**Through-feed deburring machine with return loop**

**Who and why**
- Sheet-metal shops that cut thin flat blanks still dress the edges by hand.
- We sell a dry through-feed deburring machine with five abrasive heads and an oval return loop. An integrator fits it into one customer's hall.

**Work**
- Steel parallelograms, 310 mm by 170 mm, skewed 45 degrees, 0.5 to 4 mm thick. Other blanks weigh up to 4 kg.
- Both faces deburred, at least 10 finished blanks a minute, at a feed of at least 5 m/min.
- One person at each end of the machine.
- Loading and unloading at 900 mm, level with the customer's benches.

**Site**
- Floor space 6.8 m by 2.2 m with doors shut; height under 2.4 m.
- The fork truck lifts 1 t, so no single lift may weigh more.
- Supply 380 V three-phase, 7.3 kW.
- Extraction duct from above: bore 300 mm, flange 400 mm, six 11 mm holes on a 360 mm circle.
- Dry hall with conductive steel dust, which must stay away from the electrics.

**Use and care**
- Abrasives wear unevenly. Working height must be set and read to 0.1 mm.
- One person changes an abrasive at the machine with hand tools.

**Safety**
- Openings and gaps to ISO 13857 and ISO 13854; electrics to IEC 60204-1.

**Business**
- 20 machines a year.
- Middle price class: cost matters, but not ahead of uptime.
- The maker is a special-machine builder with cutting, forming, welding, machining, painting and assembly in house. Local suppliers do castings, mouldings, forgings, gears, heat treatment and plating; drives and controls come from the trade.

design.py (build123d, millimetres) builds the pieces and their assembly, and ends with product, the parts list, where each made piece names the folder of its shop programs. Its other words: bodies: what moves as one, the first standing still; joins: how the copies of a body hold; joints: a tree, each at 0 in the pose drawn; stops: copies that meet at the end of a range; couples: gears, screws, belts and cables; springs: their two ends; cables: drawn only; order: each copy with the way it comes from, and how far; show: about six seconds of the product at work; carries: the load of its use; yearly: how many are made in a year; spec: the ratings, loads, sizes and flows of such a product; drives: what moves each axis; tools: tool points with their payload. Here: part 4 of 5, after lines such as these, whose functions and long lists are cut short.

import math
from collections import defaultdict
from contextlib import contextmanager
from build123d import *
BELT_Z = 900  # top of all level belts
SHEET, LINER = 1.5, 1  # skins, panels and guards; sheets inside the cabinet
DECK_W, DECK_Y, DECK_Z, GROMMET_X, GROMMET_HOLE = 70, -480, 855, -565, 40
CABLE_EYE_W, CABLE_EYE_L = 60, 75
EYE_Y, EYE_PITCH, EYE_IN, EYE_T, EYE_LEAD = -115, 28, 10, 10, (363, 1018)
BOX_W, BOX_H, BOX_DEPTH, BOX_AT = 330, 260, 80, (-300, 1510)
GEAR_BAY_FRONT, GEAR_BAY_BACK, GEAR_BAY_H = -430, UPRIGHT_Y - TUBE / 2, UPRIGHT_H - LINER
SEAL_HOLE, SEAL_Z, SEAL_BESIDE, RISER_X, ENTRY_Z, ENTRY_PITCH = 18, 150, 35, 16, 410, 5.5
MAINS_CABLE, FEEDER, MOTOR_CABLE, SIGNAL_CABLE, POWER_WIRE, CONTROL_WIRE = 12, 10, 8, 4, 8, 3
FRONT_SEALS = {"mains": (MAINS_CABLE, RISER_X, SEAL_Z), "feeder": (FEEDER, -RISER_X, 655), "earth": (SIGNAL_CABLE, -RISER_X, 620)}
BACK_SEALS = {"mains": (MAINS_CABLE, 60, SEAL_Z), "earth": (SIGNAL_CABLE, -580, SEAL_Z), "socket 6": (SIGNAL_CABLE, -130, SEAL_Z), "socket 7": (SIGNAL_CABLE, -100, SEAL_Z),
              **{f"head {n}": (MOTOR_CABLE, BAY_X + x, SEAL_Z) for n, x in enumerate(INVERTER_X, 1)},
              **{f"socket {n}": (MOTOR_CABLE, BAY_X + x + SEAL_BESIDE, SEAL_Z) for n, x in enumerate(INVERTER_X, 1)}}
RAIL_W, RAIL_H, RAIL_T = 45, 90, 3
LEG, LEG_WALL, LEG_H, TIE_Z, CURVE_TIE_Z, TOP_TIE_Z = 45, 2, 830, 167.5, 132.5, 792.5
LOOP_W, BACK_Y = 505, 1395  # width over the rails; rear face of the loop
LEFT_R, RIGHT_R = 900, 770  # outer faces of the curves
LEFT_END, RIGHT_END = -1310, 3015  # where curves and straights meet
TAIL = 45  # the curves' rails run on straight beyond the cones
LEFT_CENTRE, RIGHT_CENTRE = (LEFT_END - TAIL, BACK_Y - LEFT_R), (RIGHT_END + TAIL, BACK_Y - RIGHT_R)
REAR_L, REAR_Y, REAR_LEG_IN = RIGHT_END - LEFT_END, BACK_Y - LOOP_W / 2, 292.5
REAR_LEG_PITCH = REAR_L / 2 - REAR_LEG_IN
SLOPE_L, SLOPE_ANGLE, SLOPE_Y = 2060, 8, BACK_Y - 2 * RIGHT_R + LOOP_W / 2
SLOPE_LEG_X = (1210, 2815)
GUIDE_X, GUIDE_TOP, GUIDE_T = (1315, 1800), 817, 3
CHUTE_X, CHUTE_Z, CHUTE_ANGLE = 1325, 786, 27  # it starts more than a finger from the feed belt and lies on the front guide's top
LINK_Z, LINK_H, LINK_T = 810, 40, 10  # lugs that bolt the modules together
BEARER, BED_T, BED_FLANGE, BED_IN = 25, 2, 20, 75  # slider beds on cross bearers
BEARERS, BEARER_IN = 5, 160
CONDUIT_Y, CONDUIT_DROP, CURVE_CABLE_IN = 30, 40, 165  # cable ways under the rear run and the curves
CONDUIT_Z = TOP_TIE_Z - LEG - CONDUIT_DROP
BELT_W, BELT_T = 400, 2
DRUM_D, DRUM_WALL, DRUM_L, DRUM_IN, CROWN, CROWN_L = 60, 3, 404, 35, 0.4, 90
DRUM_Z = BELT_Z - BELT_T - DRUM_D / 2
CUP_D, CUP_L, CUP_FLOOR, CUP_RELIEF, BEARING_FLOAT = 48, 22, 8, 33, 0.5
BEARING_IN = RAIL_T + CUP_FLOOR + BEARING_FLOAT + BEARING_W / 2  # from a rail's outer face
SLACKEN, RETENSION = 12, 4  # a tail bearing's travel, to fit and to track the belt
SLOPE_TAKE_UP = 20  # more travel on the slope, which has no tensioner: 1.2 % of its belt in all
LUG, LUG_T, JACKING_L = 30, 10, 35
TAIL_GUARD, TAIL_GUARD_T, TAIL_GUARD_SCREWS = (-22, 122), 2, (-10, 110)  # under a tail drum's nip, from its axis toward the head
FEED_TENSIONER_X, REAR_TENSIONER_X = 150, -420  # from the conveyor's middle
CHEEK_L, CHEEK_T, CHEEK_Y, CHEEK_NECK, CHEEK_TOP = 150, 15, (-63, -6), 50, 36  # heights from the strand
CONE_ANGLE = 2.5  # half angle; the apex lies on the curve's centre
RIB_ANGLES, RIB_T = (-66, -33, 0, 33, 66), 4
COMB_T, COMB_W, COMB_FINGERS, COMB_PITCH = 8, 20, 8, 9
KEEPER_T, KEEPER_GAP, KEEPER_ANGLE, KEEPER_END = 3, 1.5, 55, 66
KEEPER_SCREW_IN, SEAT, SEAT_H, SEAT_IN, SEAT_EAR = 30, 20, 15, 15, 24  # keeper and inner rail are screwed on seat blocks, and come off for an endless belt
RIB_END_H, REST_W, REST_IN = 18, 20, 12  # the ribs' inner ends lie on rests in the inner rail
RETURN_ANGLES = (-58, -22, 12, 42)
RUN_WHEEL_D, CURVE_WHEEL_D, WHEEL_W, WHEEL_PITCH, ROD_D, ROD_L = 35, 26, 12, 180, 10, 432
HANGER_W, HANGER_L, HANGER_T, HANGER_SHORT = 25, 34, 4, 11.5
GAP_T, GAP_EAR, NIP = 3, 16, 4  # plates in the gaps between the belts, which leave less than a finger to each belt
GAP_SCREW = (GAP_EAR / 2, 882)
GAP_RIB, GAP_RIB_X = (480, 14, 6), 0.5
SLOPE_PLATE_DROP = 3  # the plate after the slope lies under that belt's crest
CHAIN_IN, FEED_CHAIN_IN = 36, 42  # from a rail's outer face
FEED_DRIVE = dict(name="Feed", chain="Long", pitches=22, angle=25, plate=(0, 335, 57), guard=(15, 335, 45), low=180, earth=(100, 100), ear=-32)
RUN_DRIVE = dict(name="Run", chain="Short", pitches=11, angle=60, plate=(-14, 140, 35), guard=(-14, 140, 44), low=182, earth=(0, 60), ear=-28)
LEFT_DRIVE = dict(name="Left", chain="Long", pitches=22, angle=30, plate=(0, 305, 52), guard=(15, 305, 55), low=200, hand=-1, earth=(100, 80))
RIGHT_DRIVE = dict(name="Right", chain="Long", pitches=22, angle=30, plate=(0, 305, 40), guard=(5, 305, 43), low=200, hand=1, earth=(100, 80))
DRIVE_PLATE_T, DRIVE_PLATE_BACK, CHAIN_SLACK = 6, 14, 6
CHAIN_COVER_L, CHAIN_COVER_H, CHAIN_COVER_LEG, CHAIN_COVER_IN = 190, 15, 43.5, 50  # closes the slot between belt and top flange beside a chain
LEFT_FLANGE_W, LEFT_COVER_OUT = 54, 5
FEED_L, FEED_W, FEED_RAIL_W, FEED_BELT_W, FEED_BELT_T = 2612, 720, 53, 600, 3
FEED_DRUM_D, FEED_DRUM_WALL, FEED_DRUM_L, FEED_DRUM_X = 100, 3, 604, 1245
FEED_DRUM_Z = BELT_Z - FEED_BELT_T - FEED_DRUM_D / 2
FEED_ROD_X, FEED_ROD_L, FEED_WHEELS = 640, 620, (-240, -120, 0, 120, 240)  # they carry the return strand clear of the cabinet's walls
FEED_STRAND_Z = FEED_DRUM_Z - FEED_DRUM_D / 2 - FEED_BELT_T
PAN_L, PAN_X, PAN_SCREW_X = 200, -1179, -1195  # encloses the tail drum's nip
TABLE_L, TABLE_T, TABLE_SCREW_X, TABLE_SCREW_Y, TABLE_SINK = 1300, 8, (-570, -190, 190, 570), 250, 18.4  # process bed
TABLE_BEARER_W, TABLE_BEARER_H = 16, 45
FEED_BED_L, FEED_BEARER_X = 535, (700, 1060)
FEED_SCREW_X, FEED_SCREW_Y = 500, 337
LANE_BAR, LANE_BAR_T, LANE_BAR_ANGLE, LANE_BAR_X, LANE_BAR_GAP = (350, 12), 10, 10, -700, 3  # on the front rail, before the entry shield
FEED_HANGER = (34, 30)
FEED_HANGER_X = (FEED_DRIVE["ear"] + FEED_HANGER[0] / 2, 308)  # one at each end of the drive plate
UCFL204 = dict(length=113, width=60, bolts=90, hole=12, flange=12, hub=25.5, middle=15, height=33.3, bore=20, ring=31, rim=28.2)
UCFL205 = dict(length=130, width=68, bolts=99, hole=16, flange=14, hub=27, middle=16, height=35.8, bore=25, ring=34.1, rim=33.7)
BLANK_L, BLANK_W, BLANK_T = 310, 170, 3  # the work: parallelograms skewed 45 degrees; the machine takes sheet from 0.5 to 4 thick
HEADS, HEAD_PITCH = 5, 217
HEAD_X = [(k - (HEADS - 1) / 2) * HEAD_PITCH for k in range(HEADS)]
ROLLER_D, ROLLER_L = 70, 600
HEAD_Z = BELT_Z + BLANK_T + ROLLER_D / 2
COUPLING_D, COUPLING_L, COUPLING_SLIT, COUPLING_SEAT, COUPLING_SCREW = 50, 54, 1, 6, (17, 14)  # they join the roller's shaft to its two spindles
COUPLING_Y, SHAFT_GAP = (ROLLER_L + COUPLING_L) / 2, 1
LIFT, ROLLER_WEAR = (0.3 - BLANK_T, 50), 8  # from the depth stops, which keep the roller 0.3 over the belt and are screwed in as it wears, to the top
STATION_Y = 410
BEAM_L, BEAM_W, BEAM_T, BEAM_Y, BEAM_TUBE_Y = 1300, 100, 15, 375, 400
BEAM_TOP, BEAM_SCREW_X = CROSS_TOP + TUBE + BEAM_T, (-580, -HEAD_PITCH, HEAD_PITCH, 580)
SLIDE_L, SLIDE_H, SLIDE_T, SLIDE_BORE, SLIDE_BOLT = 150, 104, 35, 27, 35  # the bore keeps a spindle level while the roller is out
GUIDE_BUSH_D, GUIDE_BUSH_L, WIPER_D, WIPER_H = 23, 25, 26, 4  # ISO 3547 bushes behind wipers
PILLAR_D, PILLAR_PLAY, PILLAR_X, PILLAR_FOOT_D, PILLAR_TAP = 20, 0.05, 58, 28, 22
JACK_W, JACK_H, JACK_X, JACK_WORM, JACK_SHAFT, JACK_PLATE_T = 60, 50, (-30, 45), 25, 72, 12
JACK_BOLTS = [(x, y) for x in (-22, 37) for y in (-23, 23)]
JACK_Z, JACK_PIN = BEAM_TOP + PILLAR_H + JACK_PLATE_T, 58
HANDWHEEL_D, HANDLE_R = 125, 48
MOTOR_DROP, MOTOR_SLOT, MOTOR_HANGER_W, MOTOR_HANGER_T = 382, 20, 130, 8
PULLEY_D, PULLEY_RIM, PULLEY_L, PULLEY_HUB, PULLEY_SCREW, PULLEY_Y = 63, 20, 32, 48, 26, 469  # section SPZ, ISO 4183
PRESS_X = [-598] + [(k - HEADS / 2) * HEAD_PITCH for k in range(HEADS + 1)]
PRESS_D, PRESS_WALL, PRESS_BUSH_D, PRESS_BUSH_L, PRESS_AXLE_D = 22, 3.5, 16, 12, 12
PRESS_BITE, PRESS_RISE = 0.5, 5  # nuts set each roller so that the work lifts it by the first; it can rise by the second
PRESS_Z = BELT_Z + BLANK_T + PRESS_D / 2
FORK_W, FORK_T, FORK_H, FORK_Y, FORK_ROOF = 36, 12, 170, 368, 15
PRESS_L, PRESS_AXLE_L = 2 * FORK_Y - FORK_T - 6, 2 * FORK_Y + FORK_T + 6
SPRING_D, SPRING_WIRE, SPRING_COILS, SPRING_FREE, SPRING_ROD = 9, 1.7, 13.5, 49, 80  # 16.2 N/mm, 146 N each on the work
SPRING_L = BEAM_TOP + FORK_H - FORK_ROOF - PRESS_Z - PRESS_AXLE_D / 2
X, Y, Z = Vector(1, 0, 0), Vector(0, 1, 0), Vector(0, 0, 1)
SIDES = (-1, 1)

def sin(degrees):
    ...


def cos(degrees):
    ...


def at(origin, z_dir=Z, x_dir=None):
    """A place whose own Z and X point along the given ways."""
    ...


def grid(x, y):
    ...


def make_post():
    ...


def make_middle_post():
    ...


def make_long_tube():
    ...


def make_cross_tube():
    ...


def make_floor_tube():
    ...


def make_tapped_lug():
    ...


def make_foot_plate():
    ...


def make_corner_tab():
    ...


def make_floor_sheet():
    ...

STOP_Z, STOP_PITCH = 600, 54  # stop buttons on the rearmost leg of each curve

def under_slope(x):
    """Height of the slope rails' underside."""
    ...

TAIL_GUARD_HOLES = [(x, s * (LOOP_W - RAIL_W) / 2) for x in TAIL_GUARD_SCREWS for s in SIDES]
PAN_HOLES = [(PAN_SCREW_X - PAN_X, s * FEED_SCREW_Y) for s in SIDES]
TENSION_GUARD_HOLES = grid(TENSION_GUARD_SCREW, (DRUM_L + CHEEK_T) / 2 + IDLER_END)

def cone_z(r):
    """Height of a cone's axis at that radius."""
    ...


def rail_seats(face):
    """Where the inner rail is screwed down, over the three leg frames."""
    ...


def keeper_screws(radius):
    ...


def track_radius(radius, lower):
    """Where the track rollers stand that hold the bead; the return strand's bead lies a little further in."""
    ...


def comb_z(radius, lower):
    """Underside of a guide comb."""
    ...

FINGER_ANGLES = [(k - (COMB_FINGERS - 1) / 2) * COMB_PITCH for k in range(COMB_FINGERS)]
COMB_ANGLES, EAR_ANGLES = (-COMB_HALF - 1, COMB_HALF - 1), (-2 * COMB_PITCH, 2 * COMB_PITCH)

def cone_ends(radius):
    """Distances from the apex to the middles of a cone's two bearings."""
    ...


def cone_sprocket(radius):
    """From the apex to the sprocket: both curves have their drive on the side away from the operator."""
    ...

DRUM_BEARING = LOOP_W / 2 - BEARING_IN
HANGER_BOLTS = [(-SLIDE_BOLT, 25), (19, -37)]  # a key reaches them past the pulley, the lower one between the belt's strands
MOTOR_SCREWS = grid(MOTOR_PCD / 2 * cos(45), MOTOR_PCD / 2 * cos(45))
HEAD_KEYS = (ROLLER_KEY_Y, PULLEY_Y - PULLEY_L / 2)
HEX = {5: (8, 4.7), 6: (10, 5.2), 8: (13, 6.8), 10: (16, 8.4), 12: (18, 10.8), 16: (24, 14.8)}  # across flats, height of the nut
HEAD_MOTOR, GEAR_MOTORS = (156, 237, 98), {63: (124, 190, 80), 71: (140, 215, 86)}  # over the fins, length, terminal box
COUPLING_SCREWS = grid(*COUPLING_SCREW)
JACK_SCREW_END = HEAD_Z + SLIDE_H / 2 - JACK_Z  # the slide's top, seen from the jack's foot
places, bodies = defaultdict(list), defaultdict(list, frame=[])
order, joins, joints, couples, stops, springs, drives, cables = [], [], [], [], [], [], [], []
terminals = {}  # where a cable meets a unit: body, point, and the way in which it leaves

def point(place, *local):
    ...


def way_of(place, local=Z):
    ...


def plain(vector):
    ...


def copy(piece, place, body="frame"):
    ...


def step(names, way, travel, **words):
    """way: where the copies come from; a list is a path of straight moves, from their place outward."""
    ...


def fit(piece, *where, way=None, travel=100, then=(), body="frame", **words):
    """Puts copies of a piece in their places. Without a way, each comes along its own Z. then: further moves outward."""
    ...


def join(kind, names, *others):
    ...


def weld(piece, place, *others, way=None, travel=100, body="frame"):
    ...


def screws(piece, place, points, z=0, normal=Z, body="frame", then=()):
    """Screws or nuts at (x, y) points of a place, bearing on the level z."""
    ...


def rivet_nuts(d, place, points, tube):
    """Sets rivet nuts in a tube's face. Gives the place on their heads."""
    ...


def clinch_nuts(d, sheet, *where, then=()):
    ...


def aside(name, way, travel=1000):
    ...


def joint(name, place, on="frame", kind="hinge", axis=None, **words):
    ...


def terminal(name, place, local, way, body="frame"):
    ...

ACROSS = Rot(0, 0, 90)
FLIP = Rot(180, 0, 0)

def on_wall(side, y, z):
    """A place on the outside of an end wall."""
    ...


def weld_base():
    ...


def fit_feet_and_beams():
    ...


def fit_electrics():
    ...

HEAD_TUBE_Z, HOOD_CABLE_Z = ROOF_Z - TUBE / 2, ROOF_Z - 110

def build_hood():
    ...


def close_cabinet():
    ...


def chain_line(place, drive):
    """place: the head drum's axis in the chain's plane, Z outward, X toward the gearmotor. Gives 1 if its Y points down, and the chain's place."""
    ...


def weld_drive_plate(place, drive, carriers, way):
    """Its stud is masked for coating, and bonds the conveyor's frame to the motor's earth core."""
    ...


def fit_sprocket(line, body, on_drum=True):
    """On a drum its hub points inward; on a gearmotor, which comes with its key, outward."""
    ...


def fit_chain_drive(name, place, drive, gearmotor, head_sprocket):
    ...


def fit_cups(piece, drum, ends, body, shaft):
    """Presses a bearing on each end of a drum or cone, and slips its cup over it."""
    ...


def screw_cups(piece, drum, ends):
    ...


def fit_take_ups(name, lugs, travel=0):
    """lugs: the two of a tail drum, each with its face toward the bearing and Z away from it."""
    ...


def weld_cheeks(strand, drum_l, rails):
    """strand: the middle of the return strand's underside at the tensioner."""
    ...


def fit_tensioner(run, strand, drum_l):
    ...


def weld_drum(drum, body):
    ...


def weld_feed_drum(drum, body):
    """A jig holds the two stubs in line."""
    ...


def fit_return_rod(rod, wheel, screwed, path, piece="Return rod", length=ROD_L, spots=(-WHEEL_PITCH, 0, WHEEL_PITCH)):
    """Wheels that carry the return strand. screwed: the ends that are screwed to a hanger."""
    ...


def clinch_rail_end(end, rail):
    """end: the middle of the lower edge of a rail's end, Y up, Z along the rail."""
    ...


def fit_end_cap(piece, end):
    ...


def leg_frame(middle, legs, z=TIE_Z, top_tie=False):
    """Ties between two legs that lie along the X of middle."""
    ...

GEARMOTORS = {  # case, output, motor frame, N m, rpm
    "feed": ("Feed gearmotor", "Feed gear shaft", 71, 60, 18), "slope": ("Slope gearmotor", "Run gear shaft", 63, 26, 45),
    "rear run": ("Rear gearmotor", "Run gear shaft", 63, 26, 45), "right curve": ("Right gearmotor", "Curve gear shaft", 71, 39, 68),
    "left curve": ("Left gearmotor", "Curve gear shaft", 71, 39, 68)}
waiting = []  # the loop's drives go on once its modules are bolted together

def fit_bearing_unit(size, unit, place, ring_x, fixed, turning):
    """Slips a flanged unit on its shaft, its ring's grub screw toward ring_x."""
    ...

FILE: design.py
def build_feed():
    web, bed_z = FEED_W / 2 - RAIL_T, BELT_Z - FEED_BELT_T
    drive = at((FEED_DRUM_X, FEED_W / 2 - FEED_CHAIN_IN, FEED_DRUM_Z), Y, -X)
    line = chain_line(drive, FEED_DRIVE)[1]
    rail_ends = [at((x, y, BEAM_TOP), X * -x, Y * -x) for x, y in grid(FEED_L / 2, (FEED_W - FEED_RAIL_W) / 2)]
    strand, pan = Pos(FEED_TENSIONER_X, 0, FEED_STRAND_Z), Pos(PAN_X, 0, BEAM_TOP - SEAT_H - SHEET)
    rods = [at((s * FEED_ROD_X, 0, FEED_STRAND_Z - RUN_WHEEL_D / 2), Y, X) for s in SIDES]
    with aside("feed conveyor", Z):
        rails = fit("Feed front rail", at((0, -FEED_W / 2, BEAM_TOP + RAIL_H / 2), Y, -X))
        bearers = fit("Table bearer", *[Pos(x, 0, bed_z - TABLE_T - TABLE_BEARER_H / 2) * ACROSS for x in TABLE_SCREW_X], way=Y)
        outer = fit("Feed bearer", *[Pos(s * x, 0, bed_z - BED_FLANGE - BEARER / 2) * ACROSS for s in SIDES for x in FEED_BEARER_X], way=Y)
        rails += fit("Feed drive rail", at((0, FEED_W / 2, BEAM_TOP + RAIL_H / 2), -Y, X), way=Y)
        join("weld", bearers + outer, *rails)
        for end, (x, y) in zip(rail_ends, grid(FEED_SCREW_X, FEED_SCREW_Y)):
            clinch_rail_end(end, rails[y > 0])
            clinch_nuts(6, rails[y > 0], Pos(x, y, BEAM_TOP + RAIL_T), then=[Y * -y, -Z * 100])
        lugs = [at((UCFL204["length"] / 2 + SLACKEN - FEED_DRUM_X, s * (web - LUG / 2), FEED_DRUM_Z), X, Z) for s in SIDES]
        for s, lug, rail in zip(SIDES, lugs, rails):
            clinch_nuts(6, rail, Pos(PAN_SCREW_X, s * FEED_SCREW_Y, BEAM_TOP + RAIL_T), then=[Y * -s * 100, -Z * 100])
            weld("Tapped lug", lug, rail, way=Y * -s)
            for rod in rods:
                weld("Feed rod hanger", rod * Pos(0, 0, (s * (FEED_ROD_L + HANGER_T) - HANGER_T) / 2), rail, way=-Z)
        weld_cheeks(strand, FEED_DRUM_L, rails)
        for s, pair in zip(SIDES, (outer[:2], outer[2:])):
            weld("Feed bed", Pos(s * (TABLE_L + FEED_BED_L + 4) / 2, 0, bed_z) * FLIP, *pair, way=Z)
        straps = [weld("Feed drive hanger", drive * Pos(x, BEAM_TOP - FEED_HANGER[1] / 2 - FEED_DRUM_Z, -DRIVE_PLATE_BACK), rails[1], way=-Z) for x in FEED_HANGER_X]
        weld_drive_plate(drive, FEED_DRIVE, straps, -Z)
        weld("Link lug", at((LEFT_END, -(FEED_W + LEG) / 2, LINK_Z), X, Y), rails[0], way=-Y)
        lane = Pos(LANE_BAR_X, -(FEED_BELT_W + LANE_BAR[1]) / 2 - LANE_BAR_GAP, BEAM_TOP + RAIL_H)
        weld("Lane bar", lane * Rot(0, 0, LANE_BAR_ANGLE), rails[0])  # stitched along its outer side, so that the work meets no bead
        fit("Process bed", Pos(0, 0, bed_z - TABLE_T))
        screws("Countersunk screw M8x20", Pos(0, 0, bed_z - 0.24), [(x, s * TABLE_SCREW_Y) for x in TABLE_SCREW_X for s in SIDES])
        tubes = []
        for end, body in ((1, "feed"), (-1, "feed tail")):
            drum = at((end * FEED_DRUM_X, 0, FEED_DRUM_Z), Y, way_of(line, X))
            units = [at((end * FEED_DRUM_X, s * web, FEED_DRUM_Z), Y * -s, X) for s in SIDES]
            with aside(f"{body} drum", X * end, 150):
                tube = weld_feed_drum(drum, body)
                if end > 0:
                    sprocket = fit_sprocket(line, body)
                for unit in units:
                    fit_bearing_unit("UCFL204", UCFL204, unit, Z, "frame", body)
            for unit in units:
                for turn in (0, 180):
                    nut = unit * Rot(0, 0, turn) * Pos(0, 0, UCFL204["flange"])
                    fit("Bearing nut", nut, travel=23, then=[way_of(nut, X) * 60, way_of(nut) * 60, -Z * 150])
                screws("Button screw M10x25", unit, [(s * UCFL204["bolts"] / 2, 0) for s in SIDES], -RAIL_T, -Z)
            tubes.append(tube)
            joint(body, drum)
        fit_take_ups("feed", lugs)
        fit_tensioner("Feed", strand, FEED_DRUM_L)
        for rod in rods:
            fit_return_rod(rod, "Run wheel", SIDES, [-Z * 150], "Feed return rod", FEED_ROD_L, FEED_WHEELS)
        belt = fit("Feed belt", at((0, 0, FEED_DRUM_Z), Y, X), in_place="threaded")
        join("rests", belt, "Process bed-1")  # it is taut on its drums and slides over the bed
        couples.append({"follows": "feed tail", "drive": "feed", "between": tubes[::-1], "belt": belt[0]})
        for end in rail_ends:
            fit_end_cap("Feed end cap", end)
        with aside("feed tail pan", -Z, 100):
            sheet = fit("Feed tail pan", pan)
            join("weld", fit("Seat block", *[pan * Pos(x, y, SHEET) for x, y in PAN_HOLES]), *sheet)
        screws("Cap screw M6x25", pan, PAN_HOLES, normal=-Z)
        fit_chain_drive("feed", drive, FEED_DRIVE, GEARMOTORS["feed"], sprocket)
    for s in SIDES:
        screws("Cap screw M6x25", Pos(0, s * FEED_SCREW_Y, BEAM_TOP - BEAM_T), [(j * FEED_SCREW_X, 0) for j in SIDES], normal=-Z, then=[-Z * 200, Y * s * 300])


def build_straight(name, middle, length, head, rail_pieces, bed_piece, belt_piece, stand, travel=0):
    """middle: the centre of the rails' underside. head: the end with the drive. rail_pieces: front, then rear, each from -X to +X.
    travel: how much further in the tail drum lies, to tension the belt; without it there is a tensioner."""
    web, level, parts = LOOP_W / 2 - RAIL_T, DRUM_Z - LEG_H, len(rail_pieces[0])
    centres = [(k - (parts - 1) / 2) * length / parts for k in range(parts)]
    reach, at_head, at_tail = length / 2 - DRUM_IN, -(head > 0), -(head < 0)
    drive = middle * at((head * reach, LOOP_W / 2 - CHAIN_IN, level), Y, X * -head)
    line, between = chain_line(drive, RUN_DRIVE)[1], middle * Pos(head * travel / 2, 0, 0)
    with aside(name, X):
        rails, bed_z = {}, BELT_Z - BELT_T - LEG_H
        for s, pieces in zip(SIDES, rail_pieces):
            rails[s] = []
            for piece, x in zip(pieces, centres):
                rails[s].append(weld(piece, middle * at((x, s * LOOP_W / 2, RAIL_H / 2), Y * -s, X * s), *rails[s], way=Y * s))
            if s < 0:
                row = GridLocations((length / parts - travel - 2 * BEARER_IN) / (BEARERS - 1), 0, BEARERS, 1)
                bearers = [fit("Loop bearer", *[between * Pos(x, 0, bed_z - BED_T - BEARER / 2) * spot * ACROSS for spot in row], way=Y) for x in centres]
        lugs = [middle * at((head * (CUP_D / 2 + SLACKEN + travel - reach), s * (web - LUG / 2), level), X * head, Z) for s in SIDES]
        guard = middle * at((head * (travel - reach), 0, -TAIL_GUARD_T), Z, X * head)
        for s, lug in zip(SIDES, lugs):
            clinch_nuts(5, rails[s][at_tail], *[guard * Pos(x, y, TAIL_GUARD_T + RAIL_T) for x, y in TAIL_GUARD_HOLES if s * head * y > 0], then=[Y * -s * 60, -Z * 100])
            weld("Tapped lug", lug, rails[s][at_tail], way=Y * -s)
        weld("Chain cover", middle * at((head * (length - CHAIN_COVER_L) / 2, LOOP_W / 2 - CHAIN_COVER_IN, RAIL_H - RAIL_T), Y, -X), rails[1][at_head], way=-Y)
        weld_drive_plate(drive, RUN_DRIVE, [rails[1][at_head]], -Y)
        strand = middle * Pos(REAR_TENSIONER_X, 0, level - DRUM_D / 2 - BELT_T)
        if not travel:
            weld_cheeks(strand, DRUM_L, [rails[s][at_head] for s in SIDES])
        rods, beds = [middle * at((x + 100, 0, -HANGER_SHORT), Y, -X) for x in centres], []
        for k, x in enumerate(centres):
            join("weld", bearers[k], rails[-1][k], rails[1][k])
            beds.append(weld(bed_piece, between * Pos(x * (1 - 2 * BED_IN / length), 0, bed_z) * FLIP, *bearers[k], way=Z))
            for s in SIDES:
                weld("Rod hanger", rods[k] * Pos(0, 0, (s * (ROD_L + HANGER_T) - HANGER_T) / 2), rails[s][k], way=-Z)
        stand(rails)
        tubes, ends = [], (-DRUM_BEARING, DRUM_BEARING)
        for end, body in ((head, name), (-head, f"{name} tail")):
            drum = at(point(between, end * (reach - travel / 2), 0, level), Y, way_of(line, X))
            with aside(f"{body} drum", way_of(middle, X * end), 100):
                shaft, tube = weld_drum(drum, body)
                if end == head:
                    sprocket = fit_sprocket(line, body)
                fit_cups("Bearing cup", drum, ends, body, shaft)
            screw_cups("Bearing cup", drum, ends)
            tubes.append(tube)
            joint(body, drum)
        fit_take_ups(name, lugs, travel)
        if not travel:
            fit_tensioner("Rear", strand, DRUM_L)
        for rod in rods:
            fit_return_rod(rod, "Run wheel", SIDES, [-Z * 16, X * 50, Y * 600])
        belt = fit(belt_piece, between * at((0, 0, level), Y, X), in_place="threaded")
        join("rests", belt, *beds)  # it is taut on its drums and slides over the beds
        fit("Tail guard", guard, way=way_of(guard, -Z))
        screws("Button screw M5x8", guard, TAIL_GUARD_HOLES, normal=-Z)
        if not travel:
            under = strand * Pos(0, 0, CHEEK_Y[0] - SHEET)
            fit("Tensioner guard", under, way=[-Z * 10, Y * LOOP_W])
            screws("Button screw M5x8", under, TENSION_GUARD_HOLES, normal=-Z, then=[-Z * 150, Y * LOOP_W])
    couples.append({"follows": f"{name} tail", "drive": name, "between": tubes[::-1], "belt": belt[0]})
    waiting.append((name, drive, RUN_DRIVE, GEARMOTORS[name], sprocket))


def weld_link_lugs(x, y, inward, rails, head=False):
    """At a run's head the rear lug also carries the drive plate's ear."""
    for s in SIDES:
        plate = [f"Run drive plate-{len(places['Run drive plate'])}"] if head and s > 0 else []
        weld("Drive lug" if plate else "Link lug", at((x, y + s * (LOOP_W - LEG) / 2, LINK_Z), X * inward, Y), rails[s][-(inward < 0)], *plate, way=-Z)


REAR_MIDDLE = Pos((LEFT_END + RIGHT_END) / 2, REAR_Y, LEG_H)
SLOPE_MIDDLE = Pos(RIGHT_END, SLOPE_Y, under_slope(RIGHT_END)) * Rot(0, -SLOPE_ANGLE, 0) * Pos(-SLOPE_L / 2, 0, 0)
SLOPE_ENDS = {s: SLOPE_MIDDLE * at((-SLOPE_L / 2, s * (LOOP_W - RAIL_W) / 2, 0), X, Y) for s in SIDES}


def rear_stand(rails):
    x0, legs, ties = REAR_MIDDLE.position.X, {}, {}
    for k in (-1, 0, 1):
        x = x0 + k * REAR_LEG_PITCH
        legs[k] = [weld("Leg", Pos(x, REAR_Y + s * (LOOP_W - LEG) / 2), *(rails[s][(k > 0):][:2 - abs(k)]), way=Y * s) for s in SIDES]
        ties[k] = leg_frame(Pos(x, REAR_Y) * ACROSS, legs[k], top_tie=True)[1]
    for k in SIDES:
        x = x0 + k * REAR_LEG_PITCH / 2
        for j, s in enumerate(SIDES):
            weld("Rear tie", Pos(x, REAR_Y + s * (LOOP_W - LEG) / 2, TIE_Z), legs[0][j], legs[k][j], way=Y * s)
        y = REAR_Y + k * CONDUIT_Y
        hangers = [weld("Tube hanger", Pos(x0 + j * REAR_LEG_PITCH, y, CONDUIT_Z + LEG / 2), ties[j], way=-Z) for j in (0, k)]
        weld("Cable tube", Pos(x, y, CONDUIT_Z), *hangers, way=-Z)
    weld_link_lugs(LEFT_END, REAR_Y, 1, rails, head=True)
    weld_link_lugs(RIGHT_END, REAR_Y, -1, rails)
    for n, tube in enumerate(places["Cable tube"], 1):
        join("press", fit("Tube bush", *[tube * at(X * s * (REAR_LEG_PITCH + LEG) / 2, X * s, Y) for s in SIDES], travel=30), f"Cable tube-{n}")


def slope_stand(rails):
    legs = []
    for piece, x in zip(("Low slope leg", "High slope leg"), SLOPE_LEG_X):
        legs.append([weld(piece, Pos(x, SLOPE_Y + s * (LOOP_W - LEG) / 2), *rails[s], way=Y * s) for s in SIDES])
        leg_frame(Pos(x, SLOPE_Y) * ACROSS, legs[-1])
    for s, pair in zip(SIDES, zip(*legs)):
        weld("Slope tie", Pos(sum(SLOPE_LEG_X) / 2, SLOPE_Y + s * (LOOP_W - LEG) / 2, TIE_Z), *pair, way=Y * s)
        clinch_rail_end(SLOPE_ENDS[s], *rails[s])
    front, rear = (SLOPE_Y + s * (LOOP_W / 2 - RAIL_W) for s in SIDES)
    weld("Side guide", at((GUIDE_X[0], rear, GUIDE_TOP), -Y, X), *rails[1], way=Z)
    with aside("chute", Z, 100):
        guide = weld("Front guide", at((GUIDE_X[0], front + GUIDE_T, CHUTE_Z), -Y, X), *rails[-1])
        weld("Chute", Pos(CHUTE_X, front + GUIDE_T, CHUTE_Z) * Rot(-CHUTE_ANGLE, 0, 0), guide)  # fillets on both sides, from below
    weld_link_lugs(RIGHT_END, SLOPE_Y, -1, rails, head=True)


CURVES = {"Left": (LEFT_R, Pos(*LEFT_CENTRE) * Rot(0, 0, 180)), "Right": (RIGHT_R, Pos(*RIGHT_CENTRE))}


def curve_eyes(hand):
    """The eyes in which a motor's cable passes under a curve's leg frames, from the tail (-1) to the head."""
    radius, centre = CURVES[hand]
    r, z = radius - LOOP_W + CURVE_CABLE_IN, TOP_TIE_Z + LEG / 2 - CABLE_EYE_L
    return {s: centre * (at((0, s * r, z), X, Z) if s else at((r, LEG / 2, z), Y, Z)) for s in (-1, 0, 1)[:2 if hand == "Left" else 3]}


def curve_lug(hand, side):
    """A take-up's lug in the outer (1) or inner rail (-1)."""
    radius, centre = CURVES[hand]
    face, x = radius - LOOP_W * (side < 0), CUP_D / 2 + SLACKEN
    y = math.sqrt((face - side * RAIL_T) ** 2 - (x + LUG_T * (side > 0)) ** 2) - side * LUG / 2
    return centre * at((x, -y, cone_z(face - side * BEARING_IN)), X, Z)


def curve_rods(hand):
    """For each return rod: its hook on the inner rail, its hanger under the outer one, and the rod."""
    radius, centre = CURVES[hand]
    rise, turn = (HANGER_SHORT, FLIP) if hand == "Left" else (HANGER_L - HANGER_SHORT, Pos())
    hook, eye = Vector(radius - LOOP_W + RAIL_W - 3, 0, LEG_H + RAIL_T + rise), Vector(radius - RAIL_W + 7, 0, LEG_H - HANGER_L + rise)
    eye -= Z * (hook - eye).normalized().Z * HANGER_T / 2  # the hanger leans with the return strand
    plate, lean = turn * Pos(0, 0, -HANGER_T / 2), at(eye, eye - hook, Y)
    return [[centre * Rot(0, 0, a) * spot for spot in (at(hook, X, Y) * plate, lean * plate, lean * Pos(0, 0, -(ROD_L + HANGER_T) / 2))] for a in RETURN_ANGLES]


def curve_cover(hand, r, angle):
    """The chain's cover, as a chord under the top flange from radius r."""
    side = 1 if hand == "Right" else -1
    return CURVES[hand][1] * Pos(5 - TAIL, r, LEG_H + RAIL_H - RAIL_T) * Rot(0, 0, -angle) * at(X * CHAIN_COVER_L / 2, Y * side, X * -side)


def weld_curve(hand, drive, sizes):
    """The outer rail with ribs, bed and legs. It is open toward the centre, where the belt is slipped on."""
    radius, centre = CURVES[hand]
    low = weld(f"{hand} outer bottom flange", centre * Pos(0, 0, LEG_H))
    web = weld(f"{hand} outer web", centre * Pos(0, 0, LEG_H + RAIL_T), low)
    for a in COMB_ANGLES:
        weld(f"{hand} lower comb", centre * Rot(0, 0, a) * Pos(0, 0, comb_z(radius, True)), web)
    ribs = [weld(f"{hand} rib", centre * Rot(0, 0, a) * at((0, RIB_T / 2, BELT_Z - BELT_T - BED_T), -Y, X), web, way=Z) for a in RIB_ANGLES]
    for a in COMB_ANGLES:
        comb = weld(f"{hand} upper comb", centre * Rot(0, 0, a) * Pos(0, 0, comb_z(radius, False)), web)
        for b in EAR_ANGLES:
            weld("Seat block", centre * Rot(0, 0, a + b) * Pos(radius - KEEPER_SCREW_IN, 0, comb_z(radius, False) + COMB_T), comb)
    weld("Tapped lug", curve_lug(hand, 1), web, way=Z)
    with aside(f"{hand.lower()} outer top", Z, 100):
        top = weld(f"{hand} outer top flange", centre * Pos(0, 0, LEG_H + RAIL_H - RAIL_T), web)
        if hand == "Right":
            weld("Chain cover", curve_cover(hand, radius - CHAIN_COVER_IN, 4), top, way=-Z)
    weld(f"{hand} bed", centre * Pos(0, 0, BELT_Z - BELT_T - BED_T), *ribs)
    for _, hanger, _ in curve_rods(hand):
        weld("Long rod hanger" if hand == "Left" else "Rod hanger", hanger, low, way=-Z)
    for s, seat in rail_seats(radius - LOOP_W).items():
        spots = [centre * (Pos(-TAIL / 2, s * r) if s else Pos(r, 0)) for r in (radius - LOOP_W + LEG / 2, radius - LOOP_W / 2, radius - LEG / 2)]
        pieces = ["Leg" if not s else "Stop leg" if spot.position.Y > BACK_Y - LEG else "Link leg" for spot in spots]
        if hand == "Left" and s > 0:
            pieces[0] = "Leg"  # it stands before the feed belt
        outer, middle = weld(pieces[2], spots[2], low, way=-Z), spots[1] * Rot(0, 0, 90 * s)
        ties = [weld(piece, middle * Pos(0, 0, z), outer, way=way_of(middle, Y)) for piece, z in (("Cross tie", CURVE_TIE_Z), ("Curve tie", TOP_TIE_Z))]
        weld("Seat block", centre * seat * Pos(0, 0, LEG_H - SEAT_H), ties[1], way=way_of(middle, -X))
        weld(pieces[0], spots[0], *ties, way=way_of(middle, -X))
        if s in curve_eyes(hand):
            weld("Cable eye", curve_eyes(hand)[s], ties[1])
    weld_drive_plate(drive, sizes, [ties[1]], -Z)


def fit_inner_rail(hand):
    radius, centre = CURVES[hand]
    face = radius - LOOP_W
    seats = [centre * seat for seat in rail_seats(face).values()]
    with aside(f"{hand.lower()} inner rail", way_of(centre, -X), 700):
        low = weld(f"{hand} inner bottom flange", centre * Pos(0, 0, LEG_H))
        clinch_nuts(6, low, *[seat * Pos(0, 0, LEG_H + RAIL_T) for seat in seats])
        for a in RIB_ANGLES:
            weld("Rib rest", centre * Rot(0, 0, a) * at((face + REST_IN, 0, LEG_H + RAIL_T), X, Y), low, way=Z)
        web = weld(f"{hand} inner web", centre * Pos(0, 0, LEG_H + RAIL_T), low)
        for hook, _, _ in curve_rods(hand):
            weld("Rod hook", hook, low, way=Z)
        weld("Tapped lug", curve_lug(hand, -1), web, way=Z)
        with aside(f"{hand.lower()} inner top", Z, 100):
            top = weld(f"{hand} inner top flange", centre * Pos(0, 0, LEG_H + RAIL_H - RAIL_T), web)
            if hand == "Left":
                weld("Left chain cover", curve_cover(hand, face + LEFT_FLANGE_W + LEFT_COVER_OUT, 6.5), top, way=-Z)
    for seat in seats:
        fit("Cap screw M6x25", seat * Pos(0, 0, LEG_H - SEAT_H - LEG_WALL) * FLIP, travel=400, then=[way_of(seat, Y) * 100])


def build_curve(hand):
    """To change its endless belt, the curve is drawn out of the loop; gap plates, return rods, keeper and inner rail come off, and the cones are drawn out of the belt."""
    radius, centre = CURVES[hand]
    name, apex = f"{hand.lower()} curve", centre * Pos(0, 0, BELT_Z - BELT_T)
    axes = {s: way_of(apex, Vector(0, s * cos(CONE_ANGLE), -sin(CONE_ANGLE))) for s in SIDES}
    drive = at(apex.position + axes[1] * cone_sprocket(radius), axes[1] * (1 if hand == "Right" else -1), way_of(centre, X))
    sizes = LEFT_DRIVE if hand == "Left" else RIGHT_DRIVE
    line, ends, cones = chain_line(drive, sizes)[1], cone_ends(radius), []
    with aside(name, way_of(centre, X)):
        weld_curve(hand, drive, sizes)
        fit("Grommet", *curve_eyes(hand).values())
        for lower in (False, True):
            seat = Pos(track_radius(radius, lower), 0, comb_z(radius, lower)) * (FLIP if lower else Pos(0, 0, COMB_T))
            fit("Track roller", *[centre * Rot(0, 0, a + b) * seat for a in COMB_ANGLES for b in FINGER_ANGLES], travel=14)
        fit_inner_rail(hand)
        for s, body in ((1, name), (-1, f"{name} tail")):
            drum = at(apex.position, axes[s], way_of(line if s > 0 else centre, X))
            with aside(f"{body} cone", way_of(centre, -X), 100):
                cones += fit(f"{hand} cone", drum, body=body)
                if s > 0:
                    sprocket = fit_sprocket(line, body)
                fit_cups("Cone cup", drum, ends, body, cones[-1])
            screw_cups("Cone cup", drum, ends)
            joint(body, drum * Pos(0, 0, sum(ends) / 2), axis=way_of(drive) if s > 0 else axes[s] * (-1 if hand == "Right" else 1))
        fit_take_ups(name, [curve_lug(hand, side) for side in SIDES])
        for _, _, rod in curve_rods(hand):
            fit_return_rod(rod, "Curve wheel", [1], [way_of(rod, X) * 22, way_of(rod) * 16, -Z * 150])
        belt = fit(f"{hand} belt", apex, in_place="threaded")
        keeper = centre * Pos(0, 0, BELT_Z + KEEPER_GAP)
        with aside(f"{hand.lower()} keeper", [way_of(centre, -X) * 300, Z * 100]):
            clinch_nuts(6, *fit(f"{hand} keeper", keeper), *[keeper * Pos(spot + Z * KEEPER_T) for spot in keeper_screws(radius)])
        fit("Cap screw M6x30", *[centre * Pos(spot + Z * comb_z(radius, False)) * FLIP for spot in keeper_screws(radius)])
        for s, piece in zip(SIDES, (f"{hand} entry plate", f"{hand} exit plate")):
            top = BELT_Z - BELT_T - SLOPE_PLATE_DROP * (piece == "Right entry plate")
            place = centre * Pos(-TAIL, s * (radius - LOOP_W / 2), top) * FLIP
            with aside(piece.lower(), way_of(centre, -X), 100):
                ears = [at((GAP_SCREW[0], j * (LOOP_W / 2 - RAIL_T - GAP_T), top - GAP_SCREW[1]), Y * -j) for j in SIDES]
                plate = fit(piece, place)
                clinch_nuts(5, *plate, *[place * ear for ear in ears])
                weld("Gap rib", place * at((GAP_RIB_X, 0, GAP_T + GAP_RIB[1] / 2), X, Y), *plate, way=-Z)
            fit("Button screw M5x8", *[centre * at((GAP_SCREW[0] - TAIL, s * r, GAP_SCREW[1]), Y * s * out) for r, out in ((radius, 1), (radius - LOOP_W, -1))], travel=12)
    couples.append({"follows": f"{name} tail", "drive": name, "between": cones[::-1], "belt": belt[0]})
    waiting.append((name, drive, sizes, GEARMOTORS[name], sprocket))
    rear, spots = sizes["hand"], [(0, s * STOP_PITCH / 2) for s in SIDES]
    station = rivet_nuts(4, centre * at((0, rear * (radius - LEG / 2), STOP_Z), X, Y), spots, f"Stop leg-{len(places['Stop leg'])}")
    step([copy("Stop station", station), copy("Station button", station * Pos(0, 0, 53))], way_of(station), 50)
    fit("Button screw M4x12", *[station * Pos(x, y, 2.5) for x, y in spots])
    terminal(f"{name} stop", station, (-rear * 34, 0, 25), X * -rear)


def link_loop():
    for hand, (radius, centre) in CURVES.items():
        spots = [(LEG_WALL - LEG, s * r, LINK_Z) for s in SIDES for r in (radius - LEG / 2, radius - LOOP_W + LEG / 2)]
        fit("Cap screw M10x12", *[centre * at(spot, X) for spot in spots[:3 if hand == "Left" else 4]], travel=62, then=[-Z * 150])
    for drive in waiting:
        fit_chain_drive(*drive)
    for end in SLOPE_ENDS.values():
        fit_end_cap("End cap", end)


# ---------------------------------------------------------------- heads

def fit_press_roller(n, x):
    """Two springs press it on the work. The rods that guide them are screwed into its axle, and their nuts set its gap to the belt.
    With the rods out, the axle is pushed 15 to the rear, tilted up out of the front post and drawn out through a door."""
    floating, rolling, middle = f"press float {n}", f"press roller {n}", at((x, 0, PRESS_Z), Y, Z)
    with aside(rolling, Z, 200):
        tube = fit("Press tube", middle, body=rolling)
        join("press", fit("Press bush", *[middle * at((0, 0, s * PRESS_L / 2), Z * s) for s in SIDES], body=rolling), *tube)
    axle = fit("Press axle", middle, way=-Y, travel=PRESS_AXLE_L + 10, body=floating)
    for s in SIDES:
        seat = Vector(x, s * FORK_Y, PRESS_Z + PRESS_AXLE_D / 2)
        spring = fit("Press spring", Pos(seat), way=Y * s, travel=30)
        springs.append({"copy": spring[0], "from": ["frame", plain(seat + Z * SPRING_L)], "to": [floating, plain(seat)]})
    ends = [Pos(x, s * FORK_Y) for s in SIDES]
    fit(f"Threaded rod M5x{SPRING_ROD}", *[end * Pos(0, 0, PRESS_Z - PRESS_AXLE_D / 2 + 1 + SPRING_ROD) for end in ends], body=floating)
    nuts = fit("Lock nut M5", *[end * Pos(0, 0, BEAM_TOP + FORK_H + PRESS_BITE) for end in ends], body=floating)
    joint(floating, middle, kind="slide", axis=Z, range=[-PRESS_BITE, PRESS_RISE], holds_by="load")
    joint(rolling, middle, on=floating)
    stops.append({"joint": floating, "at": -PRESS_BITE, "between": [nuts[0], f"Press post-{n}"]})
    stops.append({"joint": floating, "at": PRESS_RISE, "between": [axle[0], f"Press post-{n}"]})


def fit_pulley(piece, place, key_top, body, way_out):
    wheel = fit(piece, place, way=Y, travel=45.5, then=way_out, body=body)
    fit("Set screw M6x8", place * at((key_top + 8, 0, PULLEY_SCREW), X), travel=35, then=[Y * 50, *way_out], body=body)
    return wheel[0]


def build_head(n, x):
    """To change its roller, the two couplings are opened, and the roller is lifted out through the door on its shaft; spindles, bearings and V-belt stay."""
    lift, head, wheel, rotor = f"lift {n}", f"head {n}", f"handwheel {n}", f"motor {n}"
    axis = at((x, 0, HEAD_Z), Y, Z)
    with aside(head, Z, 300):
        shaft = fit("Head shaft", axis, body=head)
        fit("Key 8x7x25", axis * Pos(0, 0, HEAD_KEYS[0]), way=Z, body=head)
        fit("Abrasive roller", axis, way=-Y, travel=ROLLER_L + 100, body=head)
        for s, piece in zip(SIDES, ("Idle spindle", "Drive spindle")):
            coupling = Pos(x, s * COUPLING_Y, HEAD_Z)
            halves = fit("Coupling base", coupling * FLIP, body=head)
            stub = fit(piece, axis, way=Z, body=head)
            halves += fit("Coupling cap", coupling, body=head)
            screws("Cap screw M5x16", coupling, COUPLING_SCREWS, COUPLING_SEAT, body=head, then=[Z * 50])
            join("clamp", halves, *shaft, *stub)
        slides = []
        for s in SIDES:
            unit = at((x, s * (STATION_Y - SLIDE_T / 2), HEAD_Z), Y * -s, X + Z)
            fit_bearing_unit("UCFL205", UCFL205, unit, Z - X, lift, head)
            with aside(f"slide {len(places['Slide']) + 1}", Y * s, 100):
                slides += fit("Slide", at((x, s * STATION_Y, HEAD_Z), -Y, X), body=lift)
                mouths = [at((x + i, s * STATION_Y, HEAD_Z + j), Z * j) for i, j in grid(PILLAR_X, SLIDE_H / 2)]
                join("press", fit("Guide bush", *[mouth * Pos(0, 0, -WIPER_H) for mouth in mouths], body=lift) + fit("Wiper", *mouths, body=lift), slides[-1])
            for j in SIDES:
                screws("Cap screw M14x35", unit, [(j * UCFL205["bolts"] / 2, 0)], UCFL205["flange"], body=lift, then=[Y * -s * 10 + way_of(unit, X * j * 10), Z * 200])
            with aside(f"depth stop {len(places['Slide'])}", -Z, 100):
                depth_stop = fit("Hex bolt M10x90", Pos(x, s * STATION_Y, BEAM_TOP - LIFT[0] + 6.4) * FLIP, body=lift)
                fit("Nut M10", Pos(x, s * STATION_Y, HEAD_Z - SLIDE_H / 2 - HEX[10][1]), body=lift)
    jacks = [Pos(x, s * STATION_Y, JACK_Z) for s in SIDES]
    for jack in jacks:
        fit("Jack plate", jack * Pos(0, 0, -JACK_PLATE_T))
        screws("Cap screw M8x25", jack, [(s * PILLAR_X, 0) for s in SIDES])
    worm = at((x + JACK_WORM, 0, JACK_Z + JACK_H / 2), -Y, X)
    with aside(f"jacks {n}", Z, 200):
        fit("Cross shaft", worm, body=wheel)
        for s, jack in zip(SIDES, jacks):
            case, screw, spindle = copy("Jack case", jack), copy("Jack screw", jack, lift), copy("Jack worm", worm * Pos(0, 0, -s * STATION_Y), wheel)
            step([case, screw, spindle], Y * s, 40)
            join("press", fit("Spring pin", worm * at((0, 0, s * (JACK_PIN - STATION_Y)), X), travel=25, body=wheel), spindle, f"Cross shaft-{n}")
            fit("Thin nut M12", jack * Pos(0, 0, JACK_SCREW_END), way=-Z, body=lift)
    for jack in jacks:
        screws("Cap screw M6x60", jack, JACK_BOLTS, JACK_H)
    back = at((x, STATION_Y + SLIDE_T / 2 + MOTOR_HANGER_T, HEAD_Z), -Y, X)
    fit("Motor hanger", back, way=[Y * 60, Z * 700], body=lift)
    screws("Button screw M10x25", back, HANGER_BOLTS, normal=-Z, body=lift, then=[Y * 43, Z * 300])
    flange = at((x, STATION_Y + SLIDE_T / 2, HEAD_Z - MOTOR_DROP), Y, X)
    motor = [copy("Head motor", flange, lift), copy("Head rotor", at(flange.position, Y, Z), rotor)]
    step(motor, [-Y * 60, -Z * 220, X * 110, Y * 600], 0)
    screws("Button screw M6x20", flange, MOTOR_SCREWS, MOTOR_HANGER_T, body=lift)
    fit("Key 8x7x25", axis * Pos(0, 0, HEAD_KEYS[1]), way=Z, travel=20, body=head)
    face = axis * Pos(0, 0, PULLEY_Y) * FLIP
    pulleys = [fit_pulley("Motor pulley", face * Pos(-MOTOR_DROP, 0), 12, rotor, [X * 90, Y * 200]), fit_pulley("Head pulley", face, 15.5, head, [Z * 300])]
    belt = fit("V-belt", at((x, PULLEY_Y - PULLEY_RIM / 2, HEAD_Z), -Y, X), body=lift, in_place="wound")  # slipped on with the hanger raised
    d, _, box = HEAD_MOTOR
    terminal(f"{head} motor", flange, (0, 0.8 * d, -0.2 * d - box / 2), Y, lift)
    joint(wheel, worm, range=[360 * z for z in LIFT], holds_by=[spindle, case])
    joint(lift, axis, kind="slide", axis=Z, range=list(LIFT), holds_by=[screw, case])
    joint(head, axis, on=lift)
    joint(rotor, flange, on=lift)
    couples.append({"follows": lift, "drive": wheel, "ratio": 1 / 360, "between": [screw, spindle], "unit": True})  # 1 mm a turn
    couples.append({"follows": rotor, "drive": head, "between": pulleys, "belt": belt[0]})
    stops.append({"joint": lift, "at": LIFT[0], "between": [depth_stop[0], "Station beam-2"]})
    stops.append({"joint": lift, "at": LIFT[1], "between": [slides[0], f"Jack plate-{2 * n - 1}"]})
    drives.append({"joint": head, "by": motor, "rated": 2.56, "peak": 3.8, "speed": 6 * 2800})


def fit_handwheel(n, x):
    wheel, front = f"handwheel {n}", at((x + JACK_WORM, -STATION_Y, JACK_Z + JACK_H / 2), -Y, X)
    fit("Counter", front * Pos(0, 0, JACK_W / 2))
    hub = fit("Handwheel", front * Pos(0, 0, JACK_PIN), body=wheel)
    join("press", fit("Spring pin", front * at((0, 0, JACK_PIN), X), travel=25, body=wheel), f"Jack worm-{2 * n - 1}", *hub)
    fit("Handle", front * Pos(0, -HANDLE_R, JACK_PIN + 24), body=wheel)


# ---------------------------------------------------------------- the work

ADVANCE, CURVE_ADVANCE = 200, 16
carried = {}


def lay_blank(spot, along=None, curve=None):
    """A blank lies loose on its belt, which carries it along a straight or round a curve."""
    name = f"blank {len(places['Blank']) + 1}"
    inside = abs(spot.position.X) < 900 and abs(spot.position.Y) < FEED_W / 2
    fit("Blank", spot, way=[X * (1000 - spot.position.X), Z * 50] if inside else Z, body=name)
    if curve:
        spoke = spot.position - CURVES[curve][1].position
        move = spoke.rotate(Axis.Z, CURVE_ADVANCE) - spoke
    else:
        move = along * ADVANCE
    carried[name] = round(move.length)
    joint(name, spot, kind="slide", axis=move.normalized(), range=[0, carried[name]], loose=True)  # the belt's friction moves it, right round the loop

def lay_blanks():
    """A blank is laid in the feed's rear lane. The operator at the exit turns it over on to the slope, and it comes round into the front lane for its other face.
    He then takes it off the running belt, which shows it for 6 s between the cabinet and the drum. One that he leaves slides down the chute and comes round again."""
    for k in range(5):
        lay_blank(Pos(-980 + 519 * k, -115, BELT_Z), X)
        lay_blank(Pos(-790 + 507 * k, 175, BELT_Z + BLANK_T) * FLIP, X)
    for k in range(3):
        lay_blank(SLOPE_MIDDLE * Pos(-200 + 525 * k, 10, BELT_Z - LEG_H), way_of(SLOPE_MIDDLE, X))
    for k in range(9):
        lay_blank(Pos(-1215 + 521 * k, 1225, BELT_Z), -X)
    for curve, x, y, turn in (("Right", 3440, 315, 36), ("Right", 3520, 840, -54), ("Left", -1830, 940, 46), ("Left", -1970, 355, -54), ("Left", -1495, -115, 0)):
        lay_blank(Pos(x, y, BELT_Z) * Rot(0, 0, turn), curve=curve)


# ---------------------------------------------------------------- wiring

def end_of(name, along=0):
    """A terminal, or a neighbour of it in the same row."""
    body, spot, way = terminals[name]
    return body, spot + X * along, way


def cable(d, start, corners, end, finish="dark grey plastic"):
    """A cable from terminal to terminal, its corners rounded to five diameters where there is room."""
    spots = [start[1], *map(Vector, corners), end[1]]
    through = [[start[0], plain(start[1]), plain(start[2])]]
    for k, (before, corner, after) in enumerate(zip(spots, spots[1:], spots[2:]), 1):
        come, go = corner - before, after - corner
        cut = min(5 * d, come.length * (0.9 if k == 1 else 0.47), go.length * (0.9 if k == len(corners) else 0.47))
        for leg, s in ((come.normalized(), -1), (go.normalized(), 1)):
            through.append(["frame", plain(corner + leg * s * cut), plain(leg)])
    cables.append({"d": d, "finish": finish, "through": through + [[end[0], plain(end[1]), plain(-end[2])]]})


def level(end, z):
    return Vector(end[1].X, end[1].Y, z)


def jumper(d, start, end, z, finish="black plastic"):
    cable(d, start, [level(start, z), level(end, z)], end, finish)


ABOVE, BETWEEN, BELOW, FLOOR_RUN = FRONT_SEALS["feeder"][2], 440, 205, 124  # heights of the wire runs round the two rows of control gear
GREEN_YELLOW = "#9acd32 plastic"


def through(seal, *ys):
    """Points in line with a cable seal in the bay's front or back."""
    return [Vector(seal[1], y, seal[2]) for y in ys]


def wire_panel():
    gland, supply, feeder, breaker = end_of("mains")[1], end_of("isolator in"), end_of("isolator out"), end_of("Main breaker-1 top")
    x, y, inside = gland.X + 50, supply[1].Y, GEAR_BAY_FRONT + 55
    cable(MAINS_CABLE, ("frame", Vector(x, BACK_Y - 400, 6), -Y), [(x, gland.Y, 6), (x, gland.Y, gland.Z), (600, gland.Y, gland.Z), (600, gland.Y, BELOW),
          (BACK_SEALS["mains"][1], gland.Y, BELOW), *through(BACK_SEALS["mains"], -40, -270), *through(FRONT_SEALS["mains"], -360, y - 45),
          (RISER_X, y, SEAL_Z + 200), (RISER_X, y, supply[1].Z)], supply, "black rubber")
    y = feeder[1].Y
    cable(FEEDER, feeder, [(-RISER_X, y, feeder[1].Z), *through(FRONT_SEALS["feeder"], y, inside), level(breaker, ABOVE)], breaker, "black plastic")
    earth, stud = end_of("Terminal row-1 bottom", 50), end_of("earth")
    x = BACK_SEALS["earth"][1]
    cable(SIGNAL_CABLE, earth, [level(earth, 470), (earth[1].X, -350, 470), (x, -350, 470), *through(BACK_SEALS["earth"], -350, stud[1].Y - 60),
                                (x, stud[1].Y, stud[1].Z)], stud, GREEN_YELLOW)
    core, earth, y, z = end_of("isolator earth"), end_of("Terminal row-1 top", 50), -503, FRONT_SEALS["earth"][2]
    cable(SIGNAL_CABLE, core, [core[1] + X * 150, (-300, y, core[1].Z), (-RISER_X, y, core[1].Z), *through(FRONT_SEALS["earth"], y, inside), level(earth, z)], earth, GREEN_YELLOW)
    cable(SIGNAL_CABLE, end_of("Terminal row-1 bottom", 58), [], end_of("Terminal row-2 top", 58), GREEN_YELLOW)
    jumper(POWER_WIRE, end_of("Main breaker-1 bottom"), end_of("Contactor-1 bottom", -10), BETWEEN + 10)
    jumper(POWER_WIRE, end_of("Contactor-1 top"), end_of("Contactor-2 top"), ABOVE - 25)
    jumper(POWER_WIRE, end_of("Contactor-2 bottom", 5), end_of("Branch breaker-1 bottom", -5), BETWEEN + 25)
    jumper(POWER_WIRE, end_of("Branch breaker-1 bottom", 5), end_of("Branch breaker-2 bottom"), BETWEEN + 25)
    jumper(POWER_WIRE, end_of("Branch breaker-1 top"), end_of("Terminal row-1 top", -30), ABOVE - 10)
    jumper(POWER_WIRE, end_of("Branch breaker-2 top"), end_of("Terminal row-1 top", -50), ABOVE - 28)
    jumper(CONTROL_WIRE, end_of("Main breaker-1 bottom", -22), end_of("Control breaker-1 top", 10), BETWEEN - 30)
    jumper(CONTROL_WIRE, end_of("Control breaker-1 bottom"), end_of("Power supply-1 bottom"), BELOW + 15)
    for source, first, z in ((end_of("Terminal row-1 top"), 1, ABOVE), (end_of("Terminal row-1 bottom", 20), 6, BETWEEN - 15)):
        for k in range(first, first + 5):
            jumper(POWER_WIRE, source, end_of(f"Inverter-{k} top", -18), z)
            source = end_of(f"Inverter-{k} top", 18)
    signals = [(end_of("Power supply-1 top"), end_of("PLC-1 top", -50), BETWEEN - 40), (end_of("PLC-1 top", 60), end_of("Safety relay-1 top", -15), BETWEEN - 55),
               (end_of("Safety relay-1 top", -5), end_of("Contactor-1 bottom", 10), BETWEEN - 5), (end_of("Safety relay-1 top", 5), end_of("Contactor-2 bottom", -12), BETWEEN),
               (end_of("PLC-1 bottom"), end_of("Terminal row-2 bottom", 20), BELOW + 10), (end_of("Safety relay-1 bottom"), end_of("Terminal row-2 bottom", -40), BELOW + 30)]
    for start, end, z in signals:
        jumper(CONTROL_WIRE, start, end, z, "blue plastic")
    source = end_of("PLC-1 top", 35)
    for side, row, z, s in (("top", range(6, 11), BETWEEN - 42, 1), ("bottom", range(5, 0, -1), BETWEEN + 22, -1)):  # the RS-485 bus
        for k in row:
            jumper(CONTROL_WIRE, source, end_of(f"Inverter-{k} {side}", -30 * s), z, "violet plastic")
            source = end_of(f"Inverter-{k} {side}", 30 * s if k != 10 else 0)
    for source, first, z in ((end_of("Safety relay-1 top", 15), 1, BETWEEN + 12), (end_of("Safety relay-1 bottom", -15), 6, BELOW)):  # safe torque off
        for k in range(first, first + 5):
            jumper(CONTROL_WIRE, source, end_of(f"Inverter-{k} bottom", -15), z, "yellow plastic")
            source = end_of(f"Inverter-{k} bottom", 15)
    for s, finish in zip(SIDES, ("black plastic", "red plastic")):
        fan, feed, z = end_of(f"fan {s}"), end_of("Terminal row-2 bottom", 4 * s - 12), BELOW - 15 + 2 * s
        cable(CONTROL_WIRE, feed, [level(feed, z), (feed[1].X, fan[1].Y, z), level(fan, z) - X * 25, fan[1] - X * 25], fan, finish)


def wire_hood():
    """The hood's cables go side by side down the left front corner, through the deck, between the dust drawers and into the bay."""
    trunk, outlet, high = Vector(GROMMET_X, DECK_Y), on_wall(-1, *BOX_AT).position, HOOD_CABLE_Z
    in_box = ["screen"] + [name for name in terminals if "button" in name]
    for k, name in enumerate(in_box + ["lamp", "pressure", "work light", "eye -1", "eye 1", "door switch -1", "door switch 1", "hood earth", "exit stop"]):
        lane = (Vector(k % 4, k // 4, (k + k // 4) % 4) - Vector(1.5, 1.5, 1.5)) * 5.5
        start, down, end = end_of(name), trunk + lane, end_of("Terminal row-2 top", 7.5 * k - 56)
        spot, lead, top, beside = start[1], start[1] + start[2] * 30, high + lane.Z, -EYE_LEAD[0]
        if name in in_box:
            hole, x = outlet + lane, outlet.X - 16
            way = [(x, spot.Y, spot.Z), (x, hole.Y, hole.Z), (down.X, hole.Y, hole.Z), (down.X, down.Y, hole.Z)]
        elif name == "lamp":
            way = [(spot.X, spot.Y, high), (down.X, down.Y, high - 60)]
        elif name in ("pressure", "hood earth"):
            way = [(down.X, spot.Y, spot.Z), (down.X, down.Y, spot.Z)]
        elif name == "eye -1":
            way = [(spot.X, beside, spot.Z), (down.X, beside, spot.Z), (down.X, down.Y, spot.Z)]
        elif name == "eye 1":
            way = [(spot.X, beside, spot.Z), (-trunk.X, beside, spot.Z), (-trunk.X, down.Y, spot.Z), (-trunk.X, down.Y, top), (down.X, down.Y, top)]
        elif name == "exit stop":
            way = [(-down.X, spot.Y, spot.Z), (-down.X, spot.Y, top - 100), (-down.X, down.Y, top), (down.X, down.Y, top)]
        else:
            way = [lead, (lead.X, lead.Y, top), (down.X, down.Y, top)]
        z, y = ENTRY_Z + lane.Z, GEAR_BAY_FRONT + 40 + lane.Y
        way += [down + Z * (DECK_Z - 35), (lane.X, down.Y, DECK_Z - 35 + lane.Z), (lane.X, down.Y, z), (lane.X, y, z), (end[1].X, y, z), level(end, z)]
        cable(CONTROL_WIRE if name in in_box else SIGNAL_CABLE, start, way, end, *[GREEN_YELLOW] * (name == "hood earth"))
    common = [(body, spot - Z * 6, way) for body, spot, way in map(end_of, in_box)]  # 24 V, looped from the touch panel through the buttons
    for start, end in zip(common, common[1:]):
        cable(2, start, [(outlet.X - 20, spot.Y, spot.Z) for _, spot, _ in (start, end)], end, "blue plastic")


OUTLETS = ["feed motor", "right curve motor", "slope motor", "rear run motor", "left curve motor", "right curve stop", "left curve stop"]


def wire_motors():
    for n in range(1, HEADS + 1):
        start, end = end_of(f"Inverter-{n + 5} bottom"), end_of(f"head {n} motor")
        x, y = end[1].X, end[1].Y - 130  # the last bow is the slack for the lift
        cable(MOTOR_CABLE, start, [*through(BACK_SEALS[f"head {n}"], start[1].Y, -120), (x, y - 100, FLOOR_RUN), (x, y, FLOOR_RUN)], end)
    for k, name in enumerate(OUTLETS, 1):
        motor, end = "motor" in name, end_of(f"socket {k}")
        start = end_of(f"Inverter-{k} bottom") if motor else end_of("Terminal row-2 bottom", 8 * k)
        x, z, riser = start[1].X, FLOOR_RUN + (14 if motor else 26), 550 if k <= 4 else 600
        seal = BACK_SEALS[f"socket {k}"]
        way = [level(start, BETWEEN), (x, -390, BETWEEN), *through(seal, -390)] if motor else [level(start, BELOW + 30), *through(seal, start[1].Y)]
        way += [*through(seal, -100), (riser - 12 * (k % 4), 130, z), (riser, end[1].Y, z), (riser, end[1].Y, end[1].Z)]
        cable(MOTOR_CABLE if motor else SIGNAL_CABLE, start, way, end)
    for name in GEARMOTORS:
        stud, core = end_of(f"{name} frame"), end_of(f"{name} motor earth")
        bow = core[1] + core[2] * 25
        cable(SIGNAL_CABLE, stud, [stud[1] + stud[2] * (bow - stud[1]).dot(stud[2]), bow], core, GREEN_YELLOW)


def wire_loop():
    """From the plugs to the floor, up at the rear run's middle legs, and through its cable tubes to both ends of the loop."""
    middle = REAR_MIDDLE.position.X

    def under(hand):
        """Through a curve's cable eyes, from its tail to its head."""
        way = []
        for s, eye in curve_eyes(hand).items():
            bow = Vector(CURVES[hand][0] - LOOP_W + CURVE_CABLE_IN, 0, eye.position.Z).rotate(Axis.Z, 90 * s - 45)
            way += [point(CURVES[hand][1], bow)] * (s >= 0) + [point(eye, 0, 0, z) for z in ((60, -60) if s > 0 else (-60, 60))]
        return way

    for k, name in enumerate(OUTLETS, 1):
        start, end = end_of(f"plug {k}"), end_of(name)
        lead, d = end[1] + end[2] * 70, MOTOR_CABLE if "motor" in name else SIGNAL_CABLE
        if name == "feed motor":
            cable(d, start, [(lead.X, start[1].Y, start[1].Z), (lead.X, lead.Y, start[1].Z), lead], end)
            continue
        s = 1 if end[1].X > middle else -1
        lane = {2: 0, 3: -1, 4: 0, 5: -1}.get(k, 1) * 11
        drop, y, rise = start[1].X + (110 if k <= 4 else 60), REAR_Y + s * CONDUIT_Y + lane, middle - s * 100 + lane
        out = Vector(middle + s * (REAR_LEG_PITCH + (150 if "motor" in name else 50)), y, CONDUIT_Z)
        last = {"right curve motor": [(out.X + 120, lead.Y, lead.Z)], "rear run motor": [(out.X - 30, lead.Y - 80, lead.Z), lead - Y * 80],
                "slope motor": under("Right")[::-1] + [lead + X * 120],
                "left curve motor": under("Left") + [point(CURVES["Left"][1], 400, 480, TOP_TIE_Z - LEG), lead - X * 120],
                "right curve stop": [(out.X, lead.Y, CONDUIT_Z), (out.X, lead.Y, lead.Z)], "left curve stop": [(lead.X, y, CONDUIT_Z), (lead.X, lead.Y, CONDUIT_Z)]}[name]
        cable(d, start, [(drop, start[1].Y, start[1].Z), (drop, start[1].Y, d / 2), (rise, y - 400, d / 2), (rise, y, d / 2), (rise, y, CONDUIT_Z), out, *last, lead], end)


with aside("base", Z):
    weld_base()
fit_feet_and_beams()
build_feed()
for number, place in enumerate(PRESS_X, 1):
    fit_press_roller(number, place)
for number, place in enumerate(HEAD_X, 1):
    build_head(number, place)
fit_electrics()
build_hood()
for number, place in enumerate(HEAD_X, 1):
    fit_handwheel(number, place)
close_cabinet()
build_curve("Left")
build_straight("rear run", REAR_MIDDLE, REAR_L, -1, (("Rear head rail", "Rear inner tail rail"), ("Rear drive rail", "Rear outer tail rail")),
               "Rear bed", "Rear belt", rear_stand)
build_straight("slope", SLOPE_MIDDLE, SLOPE_L, 1, (("Slope front rail",), ("Slope drive rail",)), "Slope bed", "Slope belt", slope_stand, SLOPE_TAKE_UP)
build_curve("Right")
link_loop()
lay_blanks()

wire_panel()
wire_hood()
wire_motors()
wire_loop()


def placed(name, piece):
    return [place * piece for place in places[name]]


if __name__ == "__main__":
    assembly = Compound(children=[
        *placed("Long tube", make_long_tube()),  # Long tube
        *placed("Post", make_post()),  # Post
        *placed("Tapped lug", make_tapped_lug()),  # Tapped lug
        *placed("Middle post", make_middle_post()),  # Middle post
        *placed("Corner tab", make_corner_tab()),  # Corner tab
        *placed("Cross tube", make_cross_tube()),  # Cross tube
        *placed("Floor tube", make_floor_tube()),  # Floor tube
        *placed("Foot plate", make_foot_plate()),  # Foot plate
        *placed("Floor sheet", make_floor_sheet()),  # Floor sheet
